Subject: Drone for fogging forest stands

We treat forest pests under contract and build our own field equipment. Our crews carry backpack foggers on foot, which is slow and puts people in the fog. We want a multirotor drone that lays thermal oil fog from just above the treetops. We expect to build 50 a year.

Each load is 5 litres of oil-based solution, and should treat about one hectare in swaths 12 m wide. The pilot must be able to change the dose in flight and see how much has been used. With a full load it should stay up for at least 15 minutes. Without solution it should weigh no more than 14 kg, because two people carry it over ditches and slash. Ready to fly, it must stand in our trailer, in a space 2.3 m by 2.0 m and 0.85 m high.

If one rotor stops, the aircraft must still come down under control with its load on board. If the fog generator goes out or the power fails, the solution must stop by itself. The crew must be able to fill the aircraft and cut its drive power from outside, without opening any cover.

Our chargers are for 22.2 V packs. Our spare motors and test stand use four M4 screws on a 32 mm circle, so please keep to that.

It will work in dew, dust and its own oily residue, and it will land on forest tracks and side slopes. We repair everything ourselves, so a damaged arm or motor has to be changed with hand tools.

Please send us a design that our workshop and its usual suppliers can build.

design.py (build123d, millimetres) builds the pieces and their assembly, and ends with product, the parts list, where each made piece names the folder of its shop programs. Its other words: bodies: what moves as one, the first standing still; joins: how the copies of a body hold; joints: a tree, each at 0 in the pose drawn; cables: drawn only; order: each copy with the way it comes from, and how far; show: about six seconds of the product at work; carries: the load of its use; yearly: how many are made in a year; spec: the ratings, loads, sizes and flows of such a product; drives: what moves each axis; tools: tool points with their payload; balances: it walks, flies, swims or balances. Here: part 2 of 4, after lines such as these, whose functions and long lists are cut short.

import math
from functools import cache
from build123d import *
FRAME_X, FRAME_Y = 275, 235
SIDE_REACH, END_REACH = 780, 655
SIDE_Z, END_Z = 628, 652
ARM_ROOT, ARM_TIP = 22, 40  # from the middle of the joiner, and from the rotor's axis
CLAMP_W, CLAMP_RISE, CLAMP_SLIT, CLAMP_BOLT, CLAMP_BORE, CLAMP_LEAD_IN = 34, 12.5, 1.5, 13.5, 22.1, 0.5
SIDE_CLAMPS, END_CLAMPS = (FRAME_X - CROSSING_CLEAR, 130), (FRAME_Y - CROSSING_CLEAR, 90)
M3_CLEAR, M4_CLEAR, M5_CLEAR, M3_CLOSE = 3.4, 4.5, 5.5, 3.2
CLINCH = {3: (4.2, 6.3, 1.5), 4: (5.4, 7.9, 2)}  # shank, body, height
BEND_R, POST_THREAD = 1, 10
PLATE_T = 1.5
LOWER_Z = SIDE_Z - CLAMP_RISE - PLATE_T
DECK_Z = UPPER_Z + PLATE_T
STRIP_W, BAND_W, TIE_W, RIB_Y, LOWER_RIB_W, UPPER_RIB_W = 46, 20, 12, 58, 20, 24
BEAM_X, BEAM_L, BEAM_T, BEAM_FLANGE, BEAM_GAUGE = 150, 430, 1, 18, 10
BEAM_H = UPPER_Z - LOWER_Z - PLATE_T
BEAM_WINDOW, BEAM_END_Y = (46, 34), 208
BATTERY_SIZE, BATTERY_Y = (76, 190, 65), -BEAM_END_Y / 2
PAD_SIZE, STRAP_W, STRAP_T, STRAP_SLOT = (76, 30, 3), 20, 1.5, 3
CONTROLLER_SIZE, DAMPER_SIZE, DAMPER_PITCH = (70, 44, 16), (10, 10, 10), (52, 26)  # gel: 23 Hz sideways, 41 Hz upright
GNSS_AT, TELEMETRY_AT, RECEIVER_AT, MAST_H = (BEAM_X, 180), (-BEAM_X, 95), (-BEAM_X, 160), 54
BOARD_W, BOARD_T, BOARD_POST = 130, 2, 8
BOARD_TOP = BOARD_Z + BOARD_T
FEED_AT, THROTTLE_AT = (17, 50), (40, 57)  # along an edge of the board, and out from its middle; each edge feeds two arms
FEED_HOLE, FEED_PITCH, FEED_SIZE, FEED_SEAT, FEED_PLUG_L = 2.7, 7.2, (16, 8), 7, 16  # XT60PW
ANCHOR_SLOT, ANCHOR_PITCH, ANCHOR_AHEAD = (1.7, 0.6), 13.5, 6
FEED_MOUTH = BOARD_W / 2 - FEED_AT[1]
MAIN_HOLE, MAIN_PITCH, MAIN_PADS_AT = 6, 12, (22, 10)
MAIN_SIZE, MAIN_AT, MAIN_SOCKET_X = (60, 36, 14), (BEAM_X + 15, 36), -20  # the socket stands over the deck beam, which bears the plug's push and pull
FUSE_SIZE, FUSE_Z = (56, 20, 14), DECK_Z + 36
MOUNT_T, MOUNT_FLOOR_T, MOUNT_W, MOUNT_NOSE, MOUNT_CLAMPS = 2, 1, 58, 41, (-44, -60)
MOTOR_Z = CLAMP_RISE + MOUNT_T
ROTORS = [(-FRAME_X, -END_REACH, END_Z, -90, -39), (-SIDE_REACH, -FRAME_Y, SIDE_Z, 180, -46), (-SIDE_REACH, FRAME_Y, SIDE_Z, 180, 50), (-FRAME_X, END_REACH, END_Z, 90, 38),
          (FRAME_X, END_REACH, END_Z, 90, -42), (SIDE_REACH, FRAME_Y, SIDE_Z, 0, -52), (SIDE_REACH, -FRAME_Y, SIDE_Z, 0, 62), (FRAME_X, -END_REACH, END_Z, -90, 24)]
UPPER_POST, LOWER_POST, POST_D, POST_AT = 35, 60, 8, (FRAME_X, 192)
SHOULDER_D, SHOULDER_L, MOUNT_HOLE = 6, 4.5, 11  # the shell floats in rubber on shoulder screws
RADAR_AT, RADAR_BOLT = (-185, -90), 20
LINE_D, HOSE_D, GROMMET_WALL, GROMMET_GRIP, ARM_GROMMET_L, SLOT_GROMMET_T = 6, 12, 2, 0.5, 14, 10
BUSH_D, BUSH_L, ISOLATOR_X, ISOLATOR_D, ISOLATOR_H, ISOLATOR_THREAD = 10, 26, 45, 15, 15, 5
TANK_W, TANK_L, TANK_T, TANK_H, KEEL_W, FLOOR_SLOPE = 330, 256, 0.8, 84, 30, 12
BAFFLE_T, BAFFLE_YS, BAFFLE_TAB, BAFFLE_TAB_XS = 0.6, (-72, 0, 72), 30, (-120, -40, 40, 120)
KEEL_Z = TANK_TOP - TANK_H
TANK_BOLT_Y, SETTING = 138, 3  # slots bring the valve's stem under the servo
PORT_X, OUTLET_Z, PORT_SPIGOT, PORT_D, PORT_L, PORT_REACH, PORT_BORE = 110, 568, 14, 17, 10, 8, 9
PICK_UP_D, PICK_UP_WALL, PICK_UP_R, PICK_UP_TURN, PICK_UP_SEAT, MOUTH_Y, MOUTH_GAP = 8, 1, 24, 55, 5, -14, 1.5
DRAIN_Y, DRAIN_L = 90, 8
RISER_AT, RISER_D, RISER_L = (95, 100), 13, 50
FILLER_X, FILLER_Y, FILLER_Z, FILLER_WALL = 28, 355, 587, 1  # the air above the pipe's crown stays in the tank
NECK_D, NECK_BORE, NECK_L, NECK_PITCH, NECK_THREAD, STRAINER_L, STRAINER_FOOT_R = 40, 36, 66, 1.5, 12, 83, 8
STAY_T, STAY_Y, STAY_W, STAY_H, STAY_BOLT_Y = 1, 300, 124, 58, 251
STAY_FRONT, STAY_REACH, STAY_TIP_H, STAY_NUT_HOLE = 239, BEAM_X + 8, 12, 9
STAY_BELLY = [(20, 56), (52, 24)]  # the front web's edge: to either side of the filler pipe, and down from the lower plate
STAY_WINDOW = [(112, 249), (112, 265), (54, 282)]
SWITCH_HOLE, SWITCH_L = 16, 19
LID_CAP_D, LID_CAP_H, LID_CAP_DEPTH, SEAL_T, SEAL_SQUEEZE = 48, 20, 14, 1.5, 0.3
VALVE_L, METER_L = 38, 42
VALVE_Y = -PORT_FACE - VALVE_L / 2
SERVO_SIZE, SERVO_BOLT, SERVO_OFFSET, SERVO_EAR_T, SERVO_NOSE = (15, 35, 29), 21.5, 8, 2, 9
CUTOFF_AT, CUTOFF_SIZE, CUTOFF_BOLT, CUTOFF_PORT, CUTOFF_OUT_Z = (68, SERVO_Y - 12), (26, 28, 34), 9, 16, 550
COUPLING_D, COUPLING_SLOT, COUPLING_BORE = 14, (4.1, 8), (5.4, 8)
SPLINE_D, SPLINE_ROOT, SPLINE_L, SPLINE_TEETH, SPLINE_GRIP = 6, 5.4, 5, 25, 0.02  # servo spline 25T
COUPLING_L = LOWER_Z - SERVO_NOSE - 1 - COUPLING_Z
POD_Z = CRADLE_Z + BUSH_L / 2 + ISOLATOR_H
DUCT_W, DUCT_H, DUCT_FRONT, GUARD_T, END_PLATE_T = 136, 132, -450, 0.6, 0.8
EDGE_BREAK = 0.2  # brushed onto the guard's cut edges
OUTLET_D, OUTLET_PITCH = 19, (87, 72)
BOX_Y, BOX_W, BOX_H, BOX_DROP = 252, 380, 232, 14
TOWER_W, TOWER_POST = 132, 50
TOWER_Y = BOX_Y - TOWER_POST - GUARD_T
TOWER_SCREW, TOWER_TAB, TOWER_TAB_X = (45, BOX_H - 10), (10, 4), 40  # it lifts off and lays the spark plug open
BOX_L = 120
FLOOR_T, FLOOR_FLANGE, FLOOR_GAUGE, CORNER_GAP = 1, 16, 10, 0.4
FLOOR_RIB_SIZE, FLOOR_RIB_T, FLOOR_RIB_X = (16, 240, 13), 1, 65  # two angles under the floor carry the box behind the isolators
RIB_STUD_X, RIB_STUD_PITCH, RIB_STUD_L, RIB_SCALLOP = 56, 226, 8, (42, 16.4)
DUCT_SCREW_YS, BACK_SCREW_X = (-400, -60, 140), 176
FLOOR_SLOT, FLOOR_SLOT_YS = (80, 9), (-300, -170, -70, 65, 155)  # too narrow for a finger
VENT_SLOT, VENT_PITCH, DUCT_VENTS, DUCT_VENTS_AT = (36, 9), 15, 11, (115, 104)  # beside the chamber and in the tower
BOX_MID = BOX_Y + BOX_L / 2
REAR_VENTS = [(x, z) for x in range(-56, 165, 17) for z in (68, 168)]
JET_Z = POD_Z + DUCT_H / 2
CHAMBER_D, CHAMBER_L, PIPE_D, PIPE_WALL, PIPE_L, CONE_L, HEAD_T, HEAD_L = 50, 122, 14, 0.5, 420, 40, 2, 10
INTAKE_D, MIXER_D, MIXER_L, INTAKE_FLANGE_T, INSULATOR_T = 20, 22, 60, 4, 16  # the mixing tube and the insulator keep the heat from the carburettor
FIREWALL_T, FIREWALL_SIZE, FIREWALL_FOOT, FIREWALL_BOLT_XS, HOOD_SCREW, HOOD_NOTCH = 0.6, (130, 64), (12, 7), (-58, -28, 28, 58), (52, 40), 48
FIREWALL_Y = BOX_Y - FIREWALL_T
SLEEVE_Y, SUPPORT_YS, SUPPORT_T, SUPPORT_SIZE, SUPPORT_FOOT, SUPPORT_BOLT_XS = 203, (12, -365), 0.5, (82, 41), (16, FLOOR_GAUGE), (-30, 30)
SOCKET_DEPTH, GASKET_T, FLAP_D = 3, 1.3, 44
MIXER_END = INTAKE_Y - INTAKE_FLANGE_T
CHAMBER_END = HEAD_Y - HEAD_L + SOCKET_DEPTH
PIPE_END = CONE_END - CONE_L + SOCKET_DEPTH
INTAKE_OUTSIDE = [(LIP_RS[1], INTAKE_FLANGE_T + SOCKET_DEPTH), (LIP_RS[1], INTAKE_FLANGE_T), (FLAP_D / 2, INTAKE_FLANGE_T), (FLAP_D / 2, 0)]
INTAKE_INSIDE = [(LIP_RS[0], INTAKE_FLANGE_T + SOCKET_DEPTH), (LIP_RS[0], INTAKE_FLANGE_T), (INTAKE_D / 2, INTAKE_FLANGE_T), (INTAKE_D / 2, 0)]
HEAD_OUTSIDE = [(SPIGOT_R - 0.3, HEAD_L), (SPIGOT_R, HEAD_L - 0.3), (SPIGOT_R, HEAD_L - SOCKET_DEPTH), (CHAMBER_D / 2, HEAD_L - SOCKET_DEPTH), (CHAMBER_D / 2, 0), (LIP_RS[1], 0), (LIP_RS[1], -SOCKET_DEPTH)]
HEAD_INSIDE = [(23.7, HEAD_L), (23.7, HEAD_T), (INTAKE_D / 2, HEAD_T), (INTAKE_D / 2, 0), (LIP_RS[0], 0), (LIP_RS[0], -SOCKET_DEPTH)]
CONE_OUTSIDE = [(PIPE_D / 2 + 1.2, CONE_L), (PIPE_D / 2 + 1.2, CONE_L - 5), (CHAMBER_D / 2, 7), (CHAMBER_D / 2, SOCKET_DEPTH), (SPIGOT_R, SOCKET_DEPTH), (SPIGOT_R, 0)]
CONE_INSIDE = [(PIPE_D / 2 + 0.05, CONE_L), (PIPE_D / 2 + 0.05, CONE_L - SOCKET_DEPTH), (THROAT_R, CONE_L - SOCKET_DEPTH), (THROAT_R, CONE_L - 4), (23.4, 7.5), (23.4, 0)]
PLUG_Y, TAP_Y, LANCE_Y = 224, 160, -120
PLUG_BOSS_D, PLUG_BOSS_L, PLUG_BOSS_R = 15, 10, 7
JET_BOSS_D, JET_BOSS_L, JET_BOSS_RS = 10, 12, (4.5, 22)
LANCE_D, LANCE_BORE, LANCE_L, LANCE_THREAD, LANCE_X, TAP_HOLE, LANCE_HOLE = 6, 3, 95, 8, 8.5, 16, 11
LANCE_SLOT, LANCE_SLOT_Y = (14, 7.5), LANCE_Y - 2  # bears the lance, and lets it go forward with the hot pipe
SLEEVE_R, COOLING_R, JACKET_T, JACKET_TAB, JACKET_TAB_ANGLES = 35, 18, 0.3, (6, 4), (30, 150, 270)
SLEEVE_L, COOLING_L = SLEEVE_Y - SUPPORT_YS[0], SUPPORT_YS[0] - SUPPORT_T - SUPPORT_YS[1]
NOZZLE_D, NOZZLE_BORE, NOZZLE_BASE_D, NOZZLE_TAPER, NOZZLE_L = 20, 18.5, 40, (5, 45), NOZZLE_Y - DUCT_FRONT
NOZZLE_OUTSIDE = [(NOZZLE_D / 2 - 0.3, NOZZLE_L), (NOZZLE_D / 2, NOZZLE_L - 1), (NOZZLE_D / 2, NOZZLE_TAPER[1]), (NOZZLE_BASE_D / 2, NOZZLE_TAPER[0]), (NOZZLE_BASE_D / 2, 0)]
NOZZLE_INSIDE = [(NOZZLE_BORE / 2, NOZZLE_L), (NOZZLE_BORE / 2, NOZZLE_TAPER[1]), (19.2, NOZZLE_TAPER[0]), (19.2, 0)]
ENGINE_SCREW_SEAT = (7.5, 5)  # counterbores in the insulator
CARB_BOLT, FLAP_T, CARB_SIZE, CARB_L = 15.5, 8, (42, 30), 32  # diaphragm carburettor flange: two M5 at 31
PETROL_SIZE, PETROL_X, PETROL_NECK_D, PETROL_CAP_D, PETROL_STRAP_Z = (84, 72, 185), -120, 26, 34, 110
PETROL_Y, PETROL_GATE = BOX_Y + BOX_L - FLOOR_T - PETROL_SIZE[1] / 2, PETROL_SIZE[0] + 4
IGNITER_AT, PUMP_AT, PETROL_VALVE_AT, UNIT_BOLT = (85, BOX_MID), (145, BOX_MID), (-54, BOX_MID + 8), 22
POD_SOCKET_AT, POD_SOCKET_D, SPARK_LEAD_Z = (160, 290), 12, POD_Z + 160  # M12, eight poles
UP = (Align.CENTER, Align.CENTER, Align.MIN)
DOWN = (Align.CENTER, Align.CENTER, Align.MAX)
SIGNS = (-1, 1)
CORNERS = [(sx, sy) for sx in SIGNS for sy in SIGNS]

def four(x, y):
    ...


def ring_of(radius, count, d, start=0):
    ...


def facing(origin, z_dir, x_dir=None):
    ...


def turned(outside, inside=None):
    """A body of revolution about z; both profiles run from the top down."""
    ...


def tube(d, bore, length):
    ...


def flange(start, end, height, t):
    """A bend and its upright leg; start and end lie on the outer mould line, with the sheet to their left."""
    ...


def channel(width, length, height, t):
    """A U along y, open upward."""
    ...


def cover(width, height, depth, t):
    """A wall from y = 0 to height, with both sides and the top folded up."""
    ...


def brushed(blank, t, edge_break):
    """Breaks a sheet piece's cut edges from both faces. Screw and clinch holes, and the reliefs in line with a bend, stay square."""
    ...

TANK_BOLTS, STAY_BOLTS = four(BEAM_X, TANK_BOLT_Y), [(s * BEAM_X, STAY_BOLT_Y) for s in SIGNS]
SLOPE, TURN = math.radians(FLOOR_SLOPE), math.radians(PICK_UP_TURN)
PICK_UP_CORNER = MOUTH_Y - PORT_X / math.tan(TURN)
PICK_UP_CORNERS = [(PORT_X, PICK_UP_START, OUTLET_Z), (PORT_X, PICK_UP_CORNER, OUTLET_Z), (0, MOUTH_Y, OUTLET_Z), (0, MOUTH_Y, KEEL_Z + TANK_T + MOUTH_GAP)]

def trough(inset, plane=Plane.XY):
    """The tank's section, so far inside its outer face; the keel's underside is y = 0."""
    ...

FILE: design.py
def make_tank_baffle():
    """Ties lid to floor against the pressure, and stops the slosh; solution passes at the keel, air under the lid, and the pick-up by a slot."""
    crossing, chine = PORT_X - (BAFFLE_YS[0] - PICK_UP_CORNER) * math.tan(TURN), (TANK_W - KEEL_W) / 2 * math.tan(SLOPE)
    with BuildPart() as part:
        with BuildSketch():
            add(trough(TANK_T))
            with Locations(*[(x, TANK_H) for x in BAFFLE_TAB_XS]):
                Rectangle(BAFFLE_TAB, 2 * TANK_T)
            with Locations((0, 0), (0, TANK_H), *[(s * TANK_W / 2, y) for s in SIGNS for y in (chine, TANK_H)]):
                Circle(10, mode=Mode.SUBTRACT)
            with Locations(*[(s * crossing, 0) for s in SIGNS]):
                SlotCenterToCenter(2 * (OUTLET_Z - KEEL_Z), 3 * PICK_UP_D, rotation=90, mode=Mode.SUBTRACT)
            with Locations(*[(x, 0.55 * TANK_H) for x in BAFFLE_TAB_XS[1:3]]):
                Circle(22, mode=Mode.SUBTRACT)
        extrude(amount=BAFFLE_T / 2, both=True)
    return part.part


def make_tank_lid():
    with BuildPart() as part:
        with BuildSketch() as sketch:
            Rectangle(TANK_W + 6, TANK_L + 6)
            with GridLocations(2 * BEAM_X, 0, 2, 1):
                Rectangle(TANK_W + 6 - 2 * BEAM_X, 2 * TANK_BOLT_Y + 16)
            fillet(sketch.vertices(), 3)
            with Locations(*TANK_BOLTS):
                SlotCenterToCenter(SETTING, M4_CLEAR, mode=Mode.SUBTRACT)
            with Locations(*[(x, y) for x in BAFFLE_TAB_XS for y in BAFFLE_YS]):  # the baffles' tabs, welded shut
                Rectangle(BAFFLE_TAB + 0.4, BAFFLE_T + 0.4, mode=Mode.SUBTRACT)
            with Locations(RISER_AT):
                Circle((RISER_D + 0.2) / 2, mode=Mode.SUBTRACT)
        extrude(amount=TANK_T)
    return part.part


PORT_OUTSIDE = [(PICK_UP_D / 2 + 1.5, PORT_REACH), (PORT_SPIGOT / 2, PORT_REACH / 2), (PORT_SPIGOT / 2, 0), (PORT_D / 2, 0), (PORT_D / 2, -PORT_L)]
PORT_INSIDE = [(PICK_UP_D / 2 + 0.05, PORT_REACH), (PICK_UP_D / 2 + 0.05, PORT_REACH - PICK_UP_SEAT), (PORT_BORE / 2, PORT_REACH - PICK_UP_SEAT), (PORT_BORE / 2, 0), (5, 0), (5, -PORT_L)]
DRAIN_OUTSIDE = [(PORT_SPIGOT / 2, TANK_T), (PORT_SPIGOT / 2, 0), (PORT_D / 2, 0), (PORT_D / 2, -DRAIN_L)]
NECK_OUTSIDE = [(NECK_D / 2 - 1, NECK_L), (NECK_D / 2, NECK_L - 1), (NECK_D / 2, -NECK_D)]
LID_CAP_OUTSIDE = [(LID_CAP_D / 2 - 0.5, 0), (LID_CAP_D / 2, -0.5), (LID_CAP_D / 2, 1 - LID_CAP_H), (LID_CAP_D / 2 - 1, -LID_CAP_H)]
LID_CAP_RELIEF = (NECK_D + 1, 3.15)
FILLER_L = FILLER_Y - TANK_L / 2


def make_tank_port():
    return turned(PORT_OUTSIDE, PORT_INSIDE)  # M10 x 1


def make_pick_up():
    """From the port to the middle of the keel, which stays covered when the aircraft tilts."""
    with BuildPart() as part:
        with BuildLine():
            FilletPolyline(*[Vector(corner) - Vector(PICK_UP_CORNERS[0]) for corner in PICK_UP_CORNERS], radius=PICK_UP_R)
        with BuildSketch(Plane.XZ):
            Circle(PICK_UP_D / 2)
            Circle(PICK_UP_D / 2 - PICK_UP_WALL, mode=Mode.SUBTRACT)
        sweep()
    return part.part


def make_drain_boss():
    return turned(DRAIN_OUTSIDE, [(5, TANK_T), (5, -DRAIN_L)])  # M10 x 1


def make_drain_plug():
    return screw([(6.5, 3), (7, 2.5), (7, 0)], 5, 5, 10, DRAIN_L)


def make_riser():
    """Brings the chamber's pressure in well above the solution."""
    return turned([(RISER_D / 2, RISER_L), (RISER_D / 2, 0)], [(5, RISER_L), (5, RISER_L - PORT_L), (PORT_BORE / 2, RISER_L - PORT_L), (PORT_BORE / 2, 0)])  # M10 x 1


def make_filler_pipe():
    """Leads out through the tub's rear wall; +x is down."""
    with BuildPart() as part:
        add(tube(NECK_D, NECK_D - 2 * FILLER_WALL, FILLER_L + NECK_D))
        split(bisect_by=Plane((0, 0, FILLER_L), z_dir=(1, 0, -1)))
    return part.part


def make_tank_neck():
    """Stands on the filler pipe's mitre; +x is to the rear."""
    with BuildPart() as part:
        add(turned(NECK_OUTSIDE, [(NECK_BORE / 2, NECK_L), (NECK_BORE / 2, -NECK_D)]))  # M40 x 1.5
        split(bisect_by=Plane((0, 0, 0), z_dir=(1, 0, 1)))
    return part.part


def make_filler_stay():
    """Built upside down, with its x the product's -x. The filler pipe is welded into both webs: the front one carries it from screw to screw, the rear one shuts the tub's notch and holds the stop button."""
    half, r, depth = STAY_W / 2, BEND_R + STAY_T, STAY_BELLY[0][1]
    right = [(STAY_REACH, STAY_FRONT + r), (STAY_REACH, STAY_BOLT_Y + 15), (half, STAY_Y - r - 3), (half, STAY_Y - r)]
    belly = sorted((s * x - FILLER_X, z) for s in SIGNS for x, z in STAY_BELLY)
    with BuildPart() as part:
        add(flange((-STAY_REACH, STAY_FRONT), (STAY_REACH, STAY_FRONT), depth, STAY_T))
        with BuildSketch(Plane.XZ.offset(-STAY_FRONT)) as web:
            Polygon((-STAY_REACH, STAY_TIP_H), (-STAY_REACH, 0), (STAY_REACH, 0), (STAY_REACH, STAY_TIP_H), *belly[::-1], align=None)
            fillet([v for v in web.vertices() if v.Y > r], 3)
        extrude(amount=-r, mode=Mode.INTERSECT)
        with BuildSketch() as sketch:
            for side, mode in ((right, Mode.ADD), (STAY_WINDOW, Mode.SUBTRACT)):
                Polygon(*side, *[(-x, y) for x, y in side[::-1]], align=None, mode=mode)
            fillet([v for v in sketch.vertices() if STAY_FRONT + r + 1 < v.Y < STAY_Y - r - 1], 3)
            with Locations(*STAY_BOLTS):
                SlotCenterToCenter(SETTING, M3_CLEAR, mode=Mode.SUBTRACT)
            with Locations(*[(s * SIDE_CLAMPS[1], FRAME_Y + CLAMP_BOLT) for s in SIGNS]):  # round the root bolts' nuts
                SlotCenterToCenter(SETTING, STAY_NUT_HOLE, mode=Mode.SUBTRACT)
        extrude(amount=STAY_T)
        add(flange((half, STAY_Y), (-half, STAY_Y), STAY_H, STAY_T))
        for x, y, d in ((-FILLER_X, STAY_FRONT + STAY_T, NECK_D + 0.2), (-FILLER_X, STAY_Y, NECK_D + 0.2), (FILLER_X, STAY_Y, SWITCH_HOLE)):
            with Locations(facing((x, y, LOWER_Z - FILLER_Z), (0, 1, 0))):
                Hole(d / 2, STAY_T)
    return part.part


def make_tank_cap():
    """Mouth up at z = 0; knurled outside, and tapped M10 x 1 for the relief valve."""
    d, width = LID_CAP_RELIEF
    return turned(LID_CAP_OUTSIDE, [(NECK_D / 2, 0), (NECK_D / 2, width - LID_CAP_DEPTH), (d / 2, width - LID_CAP_DEPTH), (d / 2, -LID_CAP_DEPTH), (5, -LID_CAP_DEPTH), (5, -LID_CAP_H)])


def make_relief_valve():
    """Its button lets the pressure off before the cap is opened."""
    with BuildPart() as part:
        add(turned([(3, 15), (3, 11), (6, 11), (6, 0), (5, 0), (5, LID_CAP_DEPTH - LID_CAP_H)]))
        with BuildSketch():
            RegularPolygon(7, 6, major_radius=False)
        extrude(amount=4)
    return part.part


def make_cap_seal():
    return tube(NECK_D, NECK_BORE - 4, SEAL_T)


def make_strainer():
    """A basket that stands on the filler pipe's floor; the cap keeps it down."""
    r = NECK_BORE / 2 - 0.2
    return turned([(r, STRAINER_L), (r, STRAINER_L - 6), (r - 1, STRAINER_L - 7), (STRAINER_FOOT_R, 0)], [(r - 2.5, STRAINER_L), (r - 1.5, STRAINER_L - 7), (STRAINER_FOOT_R - 0.5, 1), (0, 1), (0, 0)])


def make_valve_body():
    """Flow along +z from the shoulder of its M10 x 1 tail; the stem points to +y."""
    with BuildPart() as part:
        with BuildSketch():
            RegularPolygon(8.5, 6, major_radius=False)
        extrude(amount=VALVE_L)
        Cylinder(5, 8, align=DOWN)
        with Locations(facing((0, 0, VALVE_L / 2), (0, 1, 0))):
            Cylinder(6.5, 13, align=UP)
            Cylinder(3.05, 13, align=UP, mode=Mode.SUBTRACT)
            Sphere(5.55, mode=Mode.SUBTRACT)
        Hole(2)
        with Locations((0, 0, VALVE_L)):
            Cylinder(5, 9, align=DOWN, mode=Mode.SUBTRACT)
    return part.part


def make_valve_ball():
    """Shut: its bore lies along x."""
    with BuildPart() as part:
        Sphere(5.5)
        Cylinder(3, 21, align=UP)
        with Locations(*[(s * 3, 0, 21) for s in SIGNS]):
            Box(2, 8, 7.5, align=DOWN, mode=Mode.SUBTRACT)
        Cylinder(2, 12, rotation=(0, 90, 0), mode=Mode.SUBTRACT)
    return part.part


def spline_outline(grip=0):
    tips, roots = (ring_of((d - grip) / 2, SPLINE_TEETH, 0, start) for d, start in ((SPLINE_D, 0), (SPLINE_ROOT, 180 / SPLINE_TEETH)))
    return [point[:2] for tooth in zip(tips, roots) for point in tooth]


def make_valve_coupling():
    with BuildPart() as part:
        Cylinder(COUPLING_D / 2, COUPLING_L, align=UP)
        Box(COUPLING_SLOT[0], COUPLING_D, COUPLING_SLOT[1], align=UP, mode=Mode.SUBTRACT)
        with Locations((0, 0, COUPLING_L)):
            Hole(COUPLING_BORE[0] / 2, COUPLING_BORE[1])
        with BuildSketch(Plane.XY.offset(COUPLING_L)):
            Polygon(*spline_outline(SPLINE_GRIP), align=None)
        extrude(amount=-SPLINE_L - 1, mode=Mode.SUBTRACT)
    return part.part


def make_servo_case():
    """Output down; z = 0 is the face of its ears that lies on the plate."""
    with BuildPart() as part:
        with Locations((0, 0, -SERVO_NOSE)):
            Box(*SERVO_SIZE, align=UP)
        fillet(part.edges().filter_by(Axis.Z), 1.5)
        Box(SERVO_SIZE[0] - 3, 2 * SERVO_BOLT + 8, SERVO_EAR_T, align=DOWN)
        with GridLocations(0, 2 * SERVO_BOLT, 1, 2):
            Hole(M3_CLEAR / 2)
        with Locations((0, SERVO_OFFSET, -SERVO_NOSE)):
            Cylinder(SPLINE_D / 2 + 0.05, 6, align=UP, mode=Mode.SUBTRACT)
    return part.part


def make_servo_spline():
    with BuildPart() as part:
        with BuildSketch():
            Polygon(*spline_outline(), align=None)
        extrude(amount=SPLINE_L + 0.5)
        with Locations((0, 0, SPLINE_L + 0.5)):
            Cylinder(SPLINE_D / 2, 6.4, align=UP)
    return part.part


def make_flow_meter():
    """In along +z through its M10 x 1 tail, out toward -x."""
    with BuildPart() as part:
        add(turned([(5, METER_L + 5), (5, 32), (12, 32), (12, 8), (7, 8), (7, 0), (5, 0), (5, -8)]))
        with Locations(facing((0, 0, METER_L), (-1, 0, 0))):
            Cylinder(4, 11, align=UP)
            Cylinder(1.5, 11, align=UP, mode=Mode.SUBTRACT)
        with Locations((0, 0, -8)):
            Cylinder(2, METER_L + 10, align=UP, mode=Mode.SUBTRACT)
    return part.part


def make_cutoff_valve():
    """Hangs by its coil; in from +y, out toward +x."""
    with BuildPart() as part:
        add(unit(CUTOFF_SIZE, 3, CUTOFF_BOLT))
        with Locations((0, 0, CUTOFF_SIZE[2])):
            Cylinder(11, LOWER_Z - CUTOFF_OUT_Z - CUTOFF_SIZE[2] + 7, align=UP)
        with Locations(facing((0, 0, LOWER_Z - OUTLET_Z), (0, 1, 0)), facing((0, 0, LOWER_Z - CUTOFF_OUT_Z), (1, 0, 0))):
            Cylinder(5, CUTOFF_PORT, align=UP)
            Cylinder(1.5, CUTOFF_PORT, align=UP, mode=Mode.SUBTRACT)
    return part.part


INLET_RUN, INLET_RISE = 14, 28


def make_inlet_valve():
    return barbed_elbow(INLET_RUN, INLET_RISE, 10, 7)


# ================ Pod
FLOOR_X, TRAY_X, BOX_BACK = DUCT_W / 2 - GUARD_T, BOX_W / 2 - GUARD_T, BOX_Y + BOX_L
FIREWALL_BOLTS = [(x, BOX_Y - FIREWALL_FOOT[1]) for x in FIREWALL_BOLT_XS]
SUPPORT_BOLTS = [(x, y) for y in (SLEEVE_Y + SUPPORT_FOOT[1], *[y - SUPPORT_FOOT[1] for y in SUPPORT_YS]) for x in SUPPORT_BOLT_XS]
UNIT_BOLTS = [(x, y + s * UNIT_BOLT) for x, y in (IGNITER_AT, PUMP_AT, PETROL_VALVE_AT) for s in SIGNS]
FLOOR_RIB_Y = BOX_Y - FIREWALL_FOOT[1]
RIB_STUDS = [(x, FLOOR_RIB_Y + y) for x, y in four(RIB_STUD_X, RIB_STUD_PITCH / 2)]
RIB_BOLTS = [FIREWALL_BOLTS[0], FIREWALL_BOLTS[-1]]
THROUGH_RIBS = RIB_BOLTS + UNIT_BOLTS[-2:]  # the firewall's outer screws, and the petrol valve's
# From the floor's underside up: place on the outside, outward normal, and the sheet that lies over the nut's own
SIDE_SCREWS = [*[((s * DUCT_W / 2, y, FLOOR_GAUGE), (s, 0, 0), GUARD_T) for s in SIGNS for y in DUCT_SCREW_YS], *[((s * BOX_W / 2, BOX_MID, FLOOR_GAUGE), (s, 0, 0), GUARD_T) for s in SIGNS]]
REAR_SCREWS = [((s * BACK_SCREW_X, BOX_BACK, FLOOR_GAUGE), (0, 1, 0), FLOOR_T) for s in SIGNS]
TOP_SCREWS = [((s * BACK_SCREW_X, BOX_BACK - FLOOR_GAUGE, BOX_H), (0, 0, 1), GUARD_T) for s in SIGNS]


def make_pod_floor(edge_break=EDGE_BREAK):
    """The chassis of the fogger: a long tray under the duct, and a wide one under the box."""
    r, front, step, rear = BEND_R + FLOOR_T, DUCT_FRONT + END_PLATE_T + CORNER_GAP, BOX_Y + GUARD_T + CORNER_GAP, BOX_BACK - FLOOR_T
    with BuildPart() as part:
        with BuildSketch():
            right = [(FLOOR_X - r, front), (FLOOR_X - r, step), (TRAY_X - r, step), (TRAY_X - r, rear - r)]
            Polygon(*right, *[(-x, y) for x, y in right[::-1]], align=None)
            for places, d in ((four(ISOLATOR_X, FRAME_Y), M4_CLEAR), (FIREWALL_BOLTS[1:-1] + SUPPORT_BOLTS, CLINCH[3][0]), (UNIT_BOLTS + RIB_BOLTS, M3_CLEAR), (RIB_STUDS, 3)):
                with Locations(*places):
                    Circle(d / 2, mode=Mode.SUBTRACT)
            with Locations(*[(0, y) for y in FLOOR_SLOT_YS]), GridLocations(FLOOR_SLOT[1] + 6, 0, 7, 1):  # cooling air enters
                SlotOverall(*FLOOR_SLOT, rotation=90, mode=Mode.SUBTRACT)
            with Locations((5, BOX_MID + 6)):  # spilt petrol drains under the carburettor
                RectangleRounded(84, 76, 12, mode=Mode.SUBTRACT)
            with Locations((PETROL_X, rear - r)):  # the edge between the rear flanges stands back from their bends
                Rectangle(PETROL_GATE, 2 * FLOOR_T, mode=Mode.SUBTRACT)
        extrude(amount=FLOOR_T)
        for x, y0, y1 in ((FLOOR_X, front, FIREWALL_Y - 2), (TRAY_X, step, rear - 2 * r)):
            add([flange((x, y0), (x, y1), FLOOR_FLANGE, FLOOR_T), flange((-x, y1), (-x, y0), FLOOR_FLANGE, FLOOR_T)])
        for s in SIGNS:  # the petrol tank slides in between these two
            ends = sorted((s * (TRAY_X - 2 * r), PETROL_X + s * PETROL_GATE / 2))
            add(flange((ends[1], rear), (ends[0], rear), FLOOR_FLANGE, FLOOR_T))
        with Locations(*[facing(place, way) for place, way, _ in SIDE_SCREWS + REAR_SCREWS]):
            Hole(CLINCH[3][0] / 2, 3 * FLOOR_T)
    return brushed(part.part, FLOOR_T, edge_break)


def make_floor_rib(edge_break=EDGE_BREAK):
    """Bridges the floor's neck, where the flanges of both trays end. Built upside down, with x from the pod's middle; its ends are alike, so it fits either side."""
    width, length, height = FLOOR_RIB_SIZE
    valve_bolts = [(-x, s * (y - FLOOR_RIB_Y)) for x, y in UNIT_BOLTS[-2:] for s in SIGNS]
    with BuildPart() as part:
        with BuildSketch() as sketch:
            with Locations((FLOOR_RIB_X - width, 0)):
                Rectangle(width - BEND_R - FLOOR_RIB_T, length, align=(Align.MIN, Align.CENTER))
            fillet(sketch.vertices().group_by(Axis.X)[0], 3)
            with Locations((ISOLATOR_X, 0)):
                SlotOverall(*RIB_SCALLOP, rotation=90, mode=Mode.SUBTRACT)
            for places, d in (([(FIREWALL_BOLT_XS[-1], 0)], CLINCH[3][0]), ([(RIB_STUD_X, s * RIB_STUD_PITCH / 2) for s in SIGNS], M3_CLOSE), (valve_bolts, M3_CLEAR)):
                with Locations(*places):
                    Circle(d / 2, mode=Mode.SUBTRACT)
        extrude(amount=FLOOR_RIB_T)
        add(flange((FLOOR_RIB_X, -length / 2), (FLOOR_RIB_X, length / 2), height, FLOOR_RIB_T))
    return brushed(part.part, FLOOR_RIB_T, edge_break)


def make_box_back(edge_break=EDGE_BREAK):
    """Built on its outer face, with y up. It comes off with the petrol tank and lays the box open."""
    half, height = TRAY_X - CORNER_GAP, BOX_H - GUARD_T
    with BuildPart() as part:
        with BuildSketch():
            Rectangle(2 * half, height - BEND_R - FLOOR_T, align=(Align.CENTER, Align.MIN))
            with Locations(*REAR_VENTS):
                SlotOverall(90, 11, rotation=90, mode=Mode.SUBTRACT)
            with Locations(*[(PETROL_X, PETROL_STRAP_Z + s * 55) for s in SIGNS]):  # the petrol's level shows here
                RectangleRounded(56, 70, 10, mode=Mode.SUBTRACT)
            with Locations(*[(PETROL_X + s * (PETROL_SIZE[0] + STRAP_SLOT) / 2, PETROL_STRAP_Z) for s in SIGNS]):
                SlotOverall(STRAP_W + 4, STRAP_SLOT, rotation=90, mode=Mode.SUBTRACT)
            with GridLocations(2 * BACK_SCREW_X, 0, 2, 1), Locations((0, FLOOR_GAUGE)):
                Circle(M3_CLEAR / 2, mode=Mode.SUBTRACT)
        extrude(amount=FLOOR_T)
        add(flange((half, height), (-half, height), FLOOR_FLANGE, FLOOR_T))
        with Locations(*[facing((s * BACK_SCREW_X, height, FLOOR_GAUGE), (0, 1, 0)) for s in SIGNS]):
            Hole(CLINCH[3][0] / 2, 2 * FLOOR_T)
    return brushed(part.part, FLOOR_T, edge_break)


DUCT_L = BOX_Y - DUCT_FRONT - END_PLATE_T
DUCT_MID = BOX_Y - DUCT_L / 2


def make_duct(edge_break=EDGE_BREAK):
    """Built on its back: its x is the product's -x. It slides off forward."""
    with BuildPart() as part:
        add(channel(DUCT_W, DUCT_L, DUCT_H, GUARD_T))
        with BuildSketch():  # the spark plug is reached through the tower
            with Locations((0, DUCT_L / 2)):
                RectangleRounded(TOWER_W - 24, 2 * (TOWER_POST - 6), 6)
            with Locations(*[(s * TOWER_TAB_X, TOWER_Y + GUARD_T / 2 - DUCT_MID) for s in SIGNS]):
                Rectangle(TOWER_TAB[0] + 1, 2 * GUARD_T)
        extrude(amount=GUARD_T, mode=Mode.SUBTRACT)
        with BuildSketch(Plane.YZ):
            with Locations((DUCT_VENTS_AT[0] - DUCT_MID, DUCT_H - DUCT_VENTS_AT[1])), GridLocations(VENT_PITCH, 0, DUCT_VENTS, 1):
                SlotOverall(*VENT_SLOT, rotation=90)
        extrude(amount=DUCT_W, both=True, mode=Mode.SUBTRACT)
        with Locations(*[facing((s * DUCT_W / 2, y - DUCT_MID, DUCT_H - FLOOR_GAUGE), (s, 0, 0)) for s in SIGNS for y in DUCT_SCREW_YS]):
            Hole(M3_CLEAR / 2, 2)
        with BuildSketch(Plane.YZ.offset(-DUCT_W / 2)):
            with Locations((TAP_Y - DUCT_MID, DUCT_H / 2)):
                Circle(TAP_HOLE / 2)
            with Locations((LANCE_SLOT_Y - DUCT_MID, DUCT_H / 2)):
                SlotOverall(*LANCE_SLOT)
        extrude(amount=GUARD_T, mode=Mode.SUBTRACT)
    return brushed(part.part, GUARD_T, edge_break)


def make_end_plate(edge_break=EDGE_BREAK):
    """The fog nozzle ends in the middle hole; the other four air the duct."""
    with BuildPart() as part:
        with BuildSketch():
            RectangleRounded(DUCT_W, DUCT_H, BEND_R + GUARD_T)
            Circle((NOZZLE_D + 0.5) / 2, mode=Mode.SUBTRACT)
            with Locations(*four(OUTLET_PITCH[0] / 2, OUTLET_PITCH[1] / 2)):
                Circle(OUTLET_D / 2, mode=Mode.SUBTRACT)
        extrude(amount=END_PLATE_T)
    return brushed(part.part, END_PLATE_T, edge_break)


def make_tower(edge_break=EDGE_BREAK):
    """Built on its front wall; its tabs stand in the duct's roof."""
    height = BOX_H - DUCT_H
    with BuildPart() as part:
        add(cover(TOWER_W, height, BOX_Y - TOWER_Y, GUARD_T))
        with GridLocations(2 * TOWER_TAB_X, 0, 2, 1):
            Box(TOWER_TAB[0], TOWER_TAB[1], GUARD_T, align=(Align.CENTER, Align.MAX, Align.MIN))
        with Locations(*[(s * TOWER_SCREW[0], TOWER_SCREW[1] - DUCT_H) for s in SIGNS]):
            Hole(M3_CLEAR / 2)
        with BuildSketch(Plane.YZ):
            with Locations((height - VENT_SLOT[0] / 2 - 10, TOWER_POST / 2 + 2)), GridLocations(0, VENT_PITCH, 1, 2):
                SlotOverall(*VENT_SLOT)
        extrude(amount=TOWER_W, both=True, mode=Mode.SUBTRACT)
    return brushed(part.part, GUARD_T, edge_break)


def make_box_hood(edge_break=EDGE_BREAK):
    """Built on its front wall: its x is the product's -x, and its y points up from the floor's underside. The firewall covers its one notch."""
    with BuildPart() as part:
        with Locations((0, -BOX_DROP)):
            add(cover(BOX_W, BOX_H + BOX_DROP, BOX_L, GUARD_T))
        with BuildSketch():
            with Locations((0, FLOOR_T)):
                Rectangle(2 * (FLOOR_X - BEND_R - FLOOR_T + CORNER_GAP), 2 * BOX_DROP, align=(Align.CENTER, Align.MAX))
            SlotCenterToCenter(DUCT_H, HOOD_NOTCH, rotation=90)
            with Locations(*[(x, y + DUCT_H / 2) for x, y in four(*HOOD_SCREW)], *[(s * TOWER_SCREW[0], TOWER_SCREW[1]) for s in SIGNS]):
                Circle(M3_CLEAR / 2)
            with Locations((0, SPARK_LEAD_Z - POD_Z)):
                Circle(LINE_D / 2 + GROMMET_WALL)
        extrude(amount=GUARD_T, mode=Mode.SUBTRACT)
        with Locations(*[facing((s * BOX_W / 2, FLOOR_GAUGE, BOX_L / 2), (s, 0, 0)) for s in SIGNS]):
            Hole(M3_CLEAR / 2, 2)
        for x, y, d in (*[(x, y, M3_CLEAR) for (x, y, _), _, _ in TOP_SCREWS], (*POD_SOCKET_AT, POD_SOCKET_D + 0.3)):
            with Locations(facing((-x, BOX_H, y - BOX_Y), (0, 1, 0))):
                Hole(d / 2, 2)
        with BuildSketch(Plane.XZ.offset(-BOX_H)):  # the petrol tank's neck slides in from behind
            with Locations((-PETROL_X, BOX_L)):
                SlotCenterToCenter(2 * (BOX_BACK - PETROL_Y), PETROL_NECK_D + 4, rotation=90)
        extrude(amount=GUARD_T, mode=Mode.SUBTRACT)
    return brushed(part.part, GUARD_T, edge_break)


def holed_tube(d, wall, length, along, way, hole):
    """Along z toward the front; +y is up, and +x is the product's right. A boss stands in its hole."""
    with BuildPart() as part:
        add(tube(d, d - 2 * wall, length))
        with Locations(facing((0, 0, along), way)):
            Cylinder(hole / 2, d, align=UP, mode=Mode.SUBTRACT)
    return part.part


def make_mixing_tube():
    return holed_tube(MIXER_D, (MIXER_D - INTAKE_D) / 2, MIXER_L, MIXER_END - PLUG_Y, (0, 1, 0), PLUG_BOSS_D)


def make_chamber():
    return holed_tube(CHAMBER_D, PIPE_WALL, CHAMBER_L, CHAMBER_END - TAP_Y, (1, 0, 0), JET_BOSS_D + 0.1)


def make_tailpipe():
    return holed_tube(PIPE_D, PIPE_WALL, PIPE_L, PIPE_END - LANCE_Y, (1, 0, 0), JET_BOSS_D + 0.1)

def make_cone():
    return turned(CONE_OUTSIDE, CONE_INSIDE)


def make_chamber_head():
    return turned(HEAD_OUTSIDE, HEAD_INSIDE)


def make_intake_flange():
    with BuildPart() as part:
        add(turned(INTAKE_OUTSIDE, INTAKE_INSIDE))
        with PolarLocations(CARB_BOLT, 2, start_angle=90):
            Hole(4 / 2)  # M4
    return part.part


def make_insulator():
    """Two screws hold it and the engine to the firewall; the carburettor has two of its own, which reach nothing hot."""
    with BuildPart() as part:
        add(tube(FLAP_D, INTAKE_D, INSULATOR_T))
        with Locations((0, 0, INSULATOR_T)):
            with PolarLocations(CARB_BOLT, 2):
                Hole(5 / 2)  # carburettor flange: two M5 at 31
            with PolarLocations(CARB_BOLT, 2, start_angle=90):
                CounterBoreHole(M4_CLEAR / 2, ENGINE_SCREW_SEAT[0] / 2, ENGINE_SCREW_SEAT[1])
    return part.part


def make_fog_nozzle():
    """The tailpipe ends in its taper, and grows 6.5 toward the throat when hot."""
    return turned(NOZZLE_OUTSIDE, NOZZLE_INSIDE)


def make_plug_boss():
    return tube(PLUG_BOSS_D - 0.1, 10, PLUG_BOSS_L)  # spark plug M10 x 1


def make_jet_boss():
    return tube(JET_BOSS_D, LANCE_D, JET_BOSS_L)  # M6


LANCE_OUTSIDE = [(LANCE_D / 2 - 0.6, LANCE_L), (LANCE_D / 2, LANCE_L - 0.6), (LANCE_D / 2, 0.6), (LANCE_D / 2 - 0.6, 0)]


def make_lance():
    return turned(LANCE_OUTSIDE, [(LANCE_BORE / 2, LANCE_L), (LANCE_BORE / 2, 0)])  # M6 at both ends


SLEEVE = (SLEEVE_R, SLEEVE_L, SLEEVE_Y - TAP_Y, TAP_HOLE)
COOLING_TUBE = (COOLING_R, COOLING_L, SUPPORT_YS[0] - SUPPORT_T - LANCE_SLOT_Y, LANCE_HOLE)
TAB_TURNS = [Rot(0, 0, a - 90) for a in JACKET_TAB_ANGLES]


def jacket(radius, length, along, hole):
    """Along z toward the front, with its seam underneath and a hole to the right; its tabs stand in two supports, which give as it grows."""
    with BuildPart() as part:
        with Locations((0, 0, -JACKET_TAB[1])):
            add(tube(2 * (radius + JACKET_T), 2 * radius, length + 2 * JACKET_TAB[1]))
        for z in (-JACKET_TAB[1], length):
            with BuildSketch(Plane.XY.offset(z)):
                Circle(radius + 2)
                with Locations(*TAB_TURNS):
                    Rectangle(radius + 3, JACKET_TAB[0], align=(Align.MIN, Align.CENTER), mode=Mode.SUBTRACT)
            extrude(amount=JACKET_TAB[1], mode=Mode.SUBTRACT)
        with Locations(facing((0, 0, along), (1, 0, 0))):
            Cylinder(hole / 2, radius + 2, align=UP, mode=Mode.SUBTRACT)
    return part.part


def make_cooling_sleeve():
    return jacket(*SLEEVE)


def make_cooling_tube():
    return jacket(*COOLING_TUBE)


def tab_slots(*radii):
    with BuildSketch() as sketch:
        with Locations(*[turn * Pos(radius, 0) for radius in radii for turn in TAB_TURNS]):
            SlotOverall(JACKET_TAB[0] + 1.5, 1, rotation=90)
    return sketch.sketch


def bulkhead(size, t, foot, bolts, openings):
    """The jet's axis is z, and +y is up; the foot folds toward +z."""
    (width, top), floor = size, POD_Z + FLOOR_T - JET_Z
    with BuildPart() as part:
        with BuildSketch() as sketch:
            with Locations((0, floor + BEND_R + t)):
                Rectangle(width, top - floor - BEND_R - t, align=(Align.CENTER, Align.MIN))
            fillet(sketch.vertices().group_by(Axis.Y)[-1], 10)
            add(openings, mode=Mode.SUBTRACT)
        extrude(amount=t)
        add(flange((-width / 2, floor), (width / 2, floor), foot[0], t))
        with Locations(*[facing((x, floor, foot[1]), (0, -1, 0)) for x in bolts]):
            Hole(M3_CLEAR / 2, 2)
    return part.part


def make_firewall():
    """Screwed flat on the hood, it shuts the petrol's box off from the engine: only the intake passes, between two gaskets."""
    with BuildSketch() as openings:
        Circle(INTAKE_D / 2)
        with PolarLocations(CARB_BOLT, 2, start_angle=90):
            Circle(M4_CLEAR / 2)
        with Locations(*four(*HOOD_SCREW)):
            Circle(M3_CLEAR / 2)
    return bulkhead(FIREWALL_SIZE, FIREWALL_T, FIREWALL_FOOT, FIREWALL_BOLT_XS, openings.sketch)


def make_sleeve_support():
    """Its x is the product's -x. The cooling air enters through it; the chamber's boss passes by the gate."""
    with BuildSketch() as openings:
        Circle(SLEEVE_R - 3)
        Rectangle(SLEEVE_R, JET_BOSS_D + 1, align=(Align.MAX, Align.CENTER))
        add(tab_slots(SLEEVE_R), rotation=180)
    return bulkhead(SUPPORT_SIZE, SUPPORT_T, SUPPORT_FOOT, SUPPORT_BOLT_XS, openings.sketch)


def make_pipe_support():
    """The tailpipe slides on three fingers as it grows with the heat; the cooling air passes between them."""
    tip = PIPE_D / 2 + 0.3
    with BuildSketch() as openings:
        Circle(COOLING_R - 0.5)
        with Locations(*TAB_TURNS):
            Polygon((tip, -1.2), (COOLING_R, -7), (COOLING_R, 7), (tip, 1.2), align=None, mode=Mode.SUBTRACT)
        add(tab_slots(SLEEVE_R, COOLING_R))
    return bulkhead(SUPPORT_SIZE, SUPPORT_T, SUPPORT_FOOT, SUPPORT_BOLT_XS, openings.sketch)


def make_gasket():
    # Two screws press it from 1.5; it stands at its pressed thickness
    with BuildPart() as part:
        add(tube(FLAP_D, INTAKE_D, GASKET_T))
        with PolarLocations(CARB_BOLT, 4):
            Hole(M5_CLEAR / 2)
    return part.part


def make_flap_valve():
    """A spring petal over a ring of ten holes."""
    with BuildPart() as part:
        Cylinder(FLAP_D / 2, FLAP_T, align=UP)
        Cylinder(INTAKE_D / 2, 3, align=UP, mode=Mode.SUBTRACT)
        with PolarLocations(7.5, 10):
            Hole(1.75)
        with PolarLocations(CARB_BOLT, 2):
            Hole(M5_CLEAR / 2)
    return part.part


def make_carburettor():
    with BuildPart() as part:
        Box(*CARB_SIZE, CARB_L, align=UP)
        fillet(part.edges().filter_by(Axis.Z), 4)
        with Locations(facing((0, 0, CARB_L / 2), (0, 1, 0))):  # diaphragm covers and needle
            Box(30, 26, 40)
            Cylinder(3, 30, align=UP)
        Hole(9.5)
        with PolarLocations(CARB_BOLT, 2):
            Hole(M5_CLEAR / 2)
    return part.part


def make_spark_plug():
    with BuildPart() as part:
        add(turned([(2, 36), (2, 30), (4, 30), (4.5, 14), (6.5, 12), (6.5, 0), (5, 0), (5, -8.6), (1, -8.6), (1, -12)]))
        with BuildSketch(Plane.XY.offset(6)):
            RegularPolygon(7, 6, major_radius=False)
        extrude(amount=5)
    return part.part


def elbow(run, rise, d, flats=5.5):
    """A fitting that lies along +z and turns to +y."""
    with BuildPart() as part:
        with BuildSketch():
            RegularPolygon(flats, 6, major_radius=False)
        extrude(amount=run + 7)
        with Locations(facing((0, 0, run), (0, 1, 0))):
            Cylinder(d / 2, rise, align=UP)
            Cylinder(1.5, rise, align=UP, mode=Mode.SUBTRACT)
        Cylinder(2, run + 3, align=UP, mode=Mode.SUBTRACT)
    return part.part


NEEDLE_RUN, NEEDLE_RISE, CHECK_RUN, CHECK_RISE = 18, 40, 46, 40


def make_needle_valve():
    with BuildPart() as part:
        add(elbow(NEEDLE_RUN, NEEDLE_RISE, 10))
        with Locations(facing((0, -4, NEEDLE_RUN), (0, -1, 0))):  # metering knob
            Cylinder(5, 10, align=UP)
        Cylinder(LANCE_D / 2, LANCE_THREAD + 1, align=UP, mode=Mode.SUBTRACT)
    return part.part


def barbed_elbow(run, rise, tail, flats):
    with BuildPart() as part:
        add(elbow(run, rise - 13, 10, flats))
        with Locations(facing((0, rise - 13, run), (0, 1, 0))):  # barb
            add(turned([(3.5, 13), (4.3, 8), (3.5, 8), (3.5, 0)], [(1.5, 13), (1.5, 0)]))
        with Locations((0, 0, -LANCE_THREAD)):
            add(tube(tail, LANCE_BORE, LANCE_THREAD))
    return part.part


def make_check_valve():
    return barbed_elbow(CHECK_RUN, CHECK_RISE, LANCE_D, 5.5)


def make_petrol_tank():
    with BuildPart() as part:
        Box(*PETROL_SIZE, align=UP)
        fillet(part.edges(), 8)
        offset(amount=-1.2, mode=Mode.SUBTRACT)
        with Locations((0, 0, PETROL_SIZE[2])):
            add(turned([(PETROL_CAP_D / 2 - 1, 64), (PETROL_CAP_D / 2, 63), (PETROL_CAP_D / 2, 50), (PETROL_NECK_D / 2, 50), (PETROL_NECK_D / 2, -1)], [(0, 64), (0, 62), (11.5, 62), (11.5, -1)]))
            Cylinder(11.5, 4, mode=Mode.SUBTRACT)
    return part.part


def strap(outline, radius):
    """Pulled tight round an outline whose upper corners are rounded."""
    with BuildPart() as part:
        with BuildSketch() as sketch:
            Polygon(*outline, align=None)
            fillet(sketch.vertices().group_by(Axis.Y)[-1], radius)
            inside = sketch.sketch
            offset(amount=STRAP_T)
            add(inside, mode=Mode.SUBTRACT)
        extrude(amount=STRAP_W / 2, both=True)
    return part.part


def make_battery_strap():
    """Round the pack, down through the upper plate and through a window of the deck beam, whose web lies toward -x."""
    half, top, low = BATTERY_SIZE[0] / 2, PLATE_T + PAD_SIZE[2] + BATTERY_SIZE[2], (BEAM_WINDOW[1] - BEAM_H) / 2
    return strap([(-half, 0), (-BEAM_GAUGE, low), (BEAM_T - BEAM_GAUGE, low), (half, 0), (half, top), (-half, top)], 4)


def make_petrol_strap():
    """Round the tank and through the box's back."""
    half, depth = PETROL_SIZE[0] / 2, PETROL_SIZE[1] + FLOOR_T
    return strap([(-half, 0), (half, 0), (half, depth), (-half, depth)], 8)


def unit(size, radius, bolt=0):
    """A cased unit on z = 0, with two M3 holes underneath if it is screwed down."""
    with BuildPart() as part:
        Box(*size, align=UP)
        fillet(part.edges().filter_by(Axis.Z), radius)
        chamfer(part.edges().group_by(Axis.Z)[-1], 1)
        if bolt:
            with GridLocations(0, 2 * bolt, 1, 2):
                Cylinder(1.5, 7, align=UP, mode=Mode.SUBTRACT)
    return part.part


IGNITER_SIZE, PUMP_SIZE, PETROL_VALVE_SIZE, RADAR_SIZE = (42, 64, 26), (32, 56, 14), (20, 52, 24), (50, 50, 18)


def make_igniter():
    return unit(IGNITER_SIZE, 3, UNIT_BOLT)


def make_petrol_valve():
    return unit(PETROL_VALVE_SIZE, 3, UNIT_BOLT)


def make_starting_pump():
    with BuildPart() as part:
        add(unit(PUMP_SIZE, 3, UNIT_BOLT))
        with Locations((0, 0, PUMP_SIZE[2])):
            add(turned([(2, 66), (2, 58), (13.5, 58), (13.5, 36), (12, 36), (12, 0)]))
    return part.part


POD_SOCKET_H, POD_PLUG_SIZE = 14, (26, 30)


def make_pod_socket():
    """Stands on the hood's roof, which is z = 0."""
    with BuildPart() as part:
        with Locations((0, 0, -10)):
            Cylinder(POD_SOCKET_D / 2, POD_SOCKET_H + 10, align=UP)
        with BuildSketch():
            RegularPolygon(8.5, 6, major_radius=False)
        extrude(amount=4)
    return part.part


def make_pod_plug():
    """Angled toward -x; z = 0 is the socket's mouth."""
    rise, run = POD_PLUG_SIZE
    with BuildPart() as part:
        add(turned([(7, rise), (7, 2), (7.5, 2), (7.5, -8)], [(0, rise), (0, 0), (POD_SOCKET_D / 2, 0), (POD_SOCKET_D / 2, -8)]))
        with Locations(facing((0, 0, rise - 8), (-1, 0, 0))):
            Cone(6.5, 4.5, run, align=UP)
    return part.part


# ================ Electrics
EDGE_TURNS = (0, 90, 180, 270)
# For each arm's feed: the board's edge (its turn from +y) and the side of that edge
FEEDS = [(turn, side) for turn in EDGE_TURNS for side in SIGNS]


def on_edge(turn, along, out, z=0):
    return (Rot(0, 0, turn) * Pos(along, out, z)).position


def make_power_board():
    with BuildPart() as part:
        with BuildSketch():
            RectangleRounded(BOARD_W, BOARD_W, 5)
            with Locations(*four(RIB_Y, RIB_Y)):
                Circle(M3_CLOSE / 2, mode=Mode.SUBTRACT)
            with Locations(*[on_edge(turn, side * FEED_AT[0] + s * FEED_PITCH / 2, FEED_AT[1]) for turn, side in FEEDS for s in SIGNS]):
                Circle(FEED_HOLE / 2, mode=Mode.SUBTRACT)
            with Locations(*[Rot(0, 0, turn) * Pos(side * FEED_AT[0] + s * ANCHOR_PITCH / 2, FEED_AT[1] + ANCHOR_AHEAD) for turn, side in FEEDS for s in SIGNS]):
                SlotOverall(*ANCHOR_SLOT, rotation=90, mode=Mode.SUBTRACT)
            with Locations(*[(sx * MAIN_PADS_AT[0], MAIN_PADS_AT[1] + sy * MAIN_PITCH / 2) for sx, sy in CORNERS]):
                Circle(MAIN_HOLE / 2, mode=Mode.SUBTRACT)
        extrude(amount=BOARD_T)
    return part.part


PLUG_DEPTH, PLUG_H = 12, 29


def keyed(width, length, plane):
    """The outline of a battery connector: the chamfered end keys it, and is minus."""
    with BuildSketch(plane) as sketch:
        Rectangle(width, length)
        chamfer(sketch.vertices().group_by(Axis.Y)[0], width / 4)
    return sketch.sketch


def make_main_switch():
    """A pack's plug stands in its socket."""
    top = Plane((MAIN_SOCKET_X, 0, MAIN_SIZE[2]))
    with BuildPart() as part:
        add(unit(MAIN_SIZE, 3))
        extrude(keyed(13, 26, top), amount=PLUG_DEPTH)
        extrude(keyed(10, 23, top), amount=PLUG_DEPTH, mode=Mode.SUBTRACT)
    return part.part


def make_battery_plug():
    """Angled: its leads leave toward +x."""
    with BuildPart() as part:
        extrude(keyed(10, 23, Plane.XY), amount=PLUG_DEPTH + 0.5)
        extrude(keyed(13, 26, Plane.XY.offset(PLUG_DEPTH + 0.5)), amount=PLUG_H - PLUG_DEPTH - 0.5)
    return part.part


def feed_key(inset, y):
    """The outline of an arm's connector, across +y."""
    return keyed(FEED_SIZE[1] - 2 * inset, FEED_SIZE[0] - 2 * inset, Plane(origin=(0, y, FEED_SIZE[1] / 2), x_dir=(0, 0, -1), z_dir=(0, 1, 0)))


def make_feed_socket():
    """Lies on the board, with its pins at y = 0 and its mouth at the board's edge."""
    with BuildPart() as part:
        extrude(feed_key(0, -2), amount=FEED_MOUTH + 2)
        extrude(feed_key(1, FEED_SEAT), amount=FEED_MOUTH, mode=Mode.SUBTRACT)
        with Locations((0, 0, 1)), GridLocations(FEED_PITCH, 0, 2, 1):
            Cylinder(FEED_HOLE / 2 - 0.1, 4, align=DOWN)
        with Locations((0, ANCHOR_AHEAD, 1.5)), GridLocations(ANCHOR_PITCH, 0, 2, 1):
            Box(ANCHOR_SLOT[1] - 0.2, ANCHOR_SLOT[0] - 0.5, 4.5, align=DOWN)
    return part.part


def make_feed_plug():
    """In the socket's frame."""
    with BuildPart() as part:
        extrude(feed_key(1, FEED_SEAT), amount=FEED_PLUG_L)
        extrude(feed_key(0, FEED_MOUTH + 0.5), amount=FEED_SEAT + FEED_PLUG_L - FEED_MOUTH - 0.5)
    return part.part


def make_fuse():
    return unit(FUSE_SIZE, 3)


def make_battery():
    with BuildPart() as part:
        Box(*BATTERY_SIZE, align=UP)
        fillet(part.edges(), 4)
    return part.part


def make_flight_controller():
    return unit(CONTROLLER_SIZE, 5)


def make_damper():
    with BuildPart() as part:
        Box(*DAMPER_SIZE, align=UP)
    return part.part


def make_satellite_unit():
    """Its mast lifts the antenna level with the packs' tops, and the compass away from the leads."""
    return turned([(17, MAST_H + 15), (23, MAST_H + 12), (25, MAST_H + 7), (25, MAST_H), (3, MAST_H), (3, 12), (6, 12), (6, 3), (15, 2), (15, 0)])


TELEMETRY_SIZE, RECEIVER_SIZE = (28, 52, 12), (24, 38, 12)


def make_telemetry_radio():
    with BuildPart() as part:
        add(unit(TELEMETRY_SIZE, 3))
        with Locations((0, 18, TELEMETRY_SIZE[2])):  # antenna
            Cylinder(3.5, 48, align=UP)
    return part.part


def make_receiver():
    return unit(RECEIVER_SIZE, 3)


def make_radar():
    return unit(RADAR_SIZE, 5, RADAR_BOLT)


def make_safety_switch():
    """Snaps into the filler stay, whose face is z = 0."""
    r, z = SWITCH_HOLE / 2 - 0.05, -STAY_T - 0.2
    return turned([(8, 18), (12, 16), (12, 12), (5.5, 11), (5.5, 3), (r + 1, 3), (r + 2, 2), (r + 2, 0), (r, 0), (r, z), (r + 0.5, z), (r - 0.5, -6), (r - 0.5, -14), (4, -14), (4, -SWITCH_L)])


# ================ Standard parts
def screw(head, key, depth, d, length):
    with BuildPart() as part:
        add(turned([*head, (d / 2, 0), (d / 2, 0.12 * d - length), (0.38 * d, -length)]))
        with BuildSketch(Plane.XY.offset(head[0][1])):
            RegularPolygon(key / 2, 6, major_radius=False)
        extrude(amount=-depth, mode=Mode.SUBTRACT)
    return part.part


@cache
def cap_screw(d, length):
    """ISO 4762"""
    r, key = {3: (2.75, 2.5), 4: (3.5, 3), 5: (4.25, 4)}[d]
    return screw([(r - 0.08 * d, d), (r, 0.9 * d), (r, 0)], key, 0.55 * d, d, length)


@cache
def button_screw(d, length):
    """ISO 7380"""
    r, h = 0.95 * d, 0.55 * d
    return screw([(0.5 * r, h), (0.8 * r, 0.62 * h), (r, 0.15 * h), (r, 0)], {3: 2, 4: 2.5}[d], 0.6 * h, d, length)


@cache
def hex_nut(d, flats, height, collar=0):
    """ISO 4032 and 4035; with a collar, ISO 10511"""
    with BuildPart() as part:
        with BuildSketch():
            RegularPolygon(flats / 2, 6, major_radius=False)
        extrude(amount=height)
        Cylinder(flats / 2 - 0.25, height + collar, align=UP)
        Hole(d / 2)
    return part.part


def lock_nut():
    return hex_nut(3, 5.5, 2.4, 1.6)


def make_post_stud():
    return turned([(2, POST_THREAD), (2, 0)])


def make_rib_stud():
    return turned([(1.5, RIB_STUD_L), (1.5, 0)])


def shell_post(length):
    r = POST_D / 2
    return turned([(r, length), (r, 0)], [(2, length), (2, length - POST_THREAD), (0, length - POST_THREAD), (0, POST_THREAD), (2, POST_THREAD), (2, 0)])


@cache
def thumb_screw():
    """Its shoulder seats on the post, which is z = 0; the rubber keeps it from turning loose, and from dropping out of the shell."""
    return turned([(7.5, SHOULDER_L + 3.5), (8, SHOULDER_L + 3), (8, SHOULDER_L), (SHOULDER_D / 2, SHOULDER_L), (SHOULDER_D / 2, 0), (2, 0), (2, -7.5), (1.5, -8)])


@cache
def clinch_nut(d):
    shank, body, height = CLINCH[d]
    return turned([(body / 2, height), (body / 2, 0), (shank / 2, 0), (shank / 2, -0.9)], [(d / 2, height), (d / 2, -0.9)])


def make_board_post():
    return tube(CLINCH[3][0], 3, BOARD_POST)


@cache
def hex_post(length):
    with BuildPart() as part:
        with BuildSketch():
            RegularPolygon(2.75, 6, major_radius=False)
        extrude(amount=length)
        with Locations((0, 0, POST_THREAD / 2), (0, 0, length - POST_THREAD / 2)):
            Cylinder(1.5, POST_THREAD, mode=Mode.SUBTRACT)
    return part.part


# ================ Places
FLIP = Rot(180, 0, 0)
ARMS = [Pos(x, y, z) * Rot(0, 0, heading) for x, y, z, heading, _ in ROTORS]
MOTORS = [arm * Pos(0, 0, MOTOR_Z) for arm in ARMS]
BELLS = [Pos(x, y, z + MOTOR_Z) * Rot(0, 0, blades) for x, y, z, _, blades in ROTORS]
SIDE_ARMS = [arm for arm, rotor in zip(ARMS, ROTORS) if rotor[2] == SIDE_Z]
END_ARMS = [arm for arm, rotor in zip(ARMS, ROTORS) if rotor[2] == END_Z]
INWARD = facing((-ARM_TIP, 0, 0), (-1, 0, 0), (0, 1, 0))
ALONG_ARM = facing((0, 0, 0), (1, 0, 0), (0, 1, 0))  # z outward, y up
UNDER = Rot(0, 0, 180)
MOUNT_SEATS = [arm * Pos(x, 0, 0) * ALONG_ARM for arm in ARMS for x in MOUNT_CLAMPS]
SIDE_SEATS = [arm * Pos(x - SIDE_REACH, 0, 0) * ALONG_ARM for arm in SIDE_ARMS for x in SIDE_CLAMPS]
END_SEATS = [arm * Pos(y - END_REACH, 0, 0) * ALONG_ARM for arm in END_ARMS for y in END_CLAMPS]
JOINERS = [*[facing((0, s * FRAME_Y, SIDE_Z), (-s, 0, 0), (0, -s, 0)) for s in SIGNS], *[facing((s * FRAME_X, 0, END_Z), (0, s, 0), (-s, 0, 0)) for s in SIGNS]]  # x inward, y up
POD = Pos(0, 0, POD_Z)
VALVE_AT = (PORT_X, VALVE_Y, OUTLET_Z)
NECK_AT, NECK_TOP = (FILLER_X, FILLER_Y), FILLER_Z + NECK_L
CAP_MOUTH = NECK_TOP - SEAL_SQUEEZE + SEAL_T - LID_CAP_DEPTH
CONTROLLER_Z = DECK_Z + DAMPER_SIZE[2]
INSULATOR_Y = BOX_Y + GASKET_T
FLAP_Y = INSULATOR_Y + INSULATOR_T + GASKET_T
CARB_Y = FLAP_Y + FLAP_T + GASKET_T
BATTERY_BACK = BATTERY_Y + BATTERY_SIZE[1] / 2
FEED_PLACES = [Rot(0, 0, turn) * Pos(side * FEED_AT[0], FEED_AT[1], BOARD_TOP) for turn, side in FEEDS]
MAINS = [Pos(s * MAIN_AT[0], MAIN_AT[1], DECK_Z) * Rot(0, 0, 90 - 90 * s) for s in SIGNS]
STOPS = [Pos(s * BEAM_X, y, DECK_Z) * Rot(0, 0, turn) for s in SIGNS for y, turn in ((-BEAM_END_Y, 0), (0, 180))]
HOOD_SCREWS = [(x, JET_Z + z) for x, z in four(*HOOD_SCREW)]
TOWER_SCREWS = [(s * TOWER_SCREW[0], POD_Z + TOWER_SCREW[1]) for s in SIGNS]
POD_TOP = POD_Z + BOX_H
NEEDLE_X, CHECK_X = LANCE_X + LANCE_L - LANCE_THREAD, JET_BOSS_RS[1] + JET_BOSS_L


def forward(y, x=0, z=JET_Z):
    """On the jet's axis: z to the front, y up."""
    return facing((x, y, z), (0, -1, 0), (1, 0, 0))
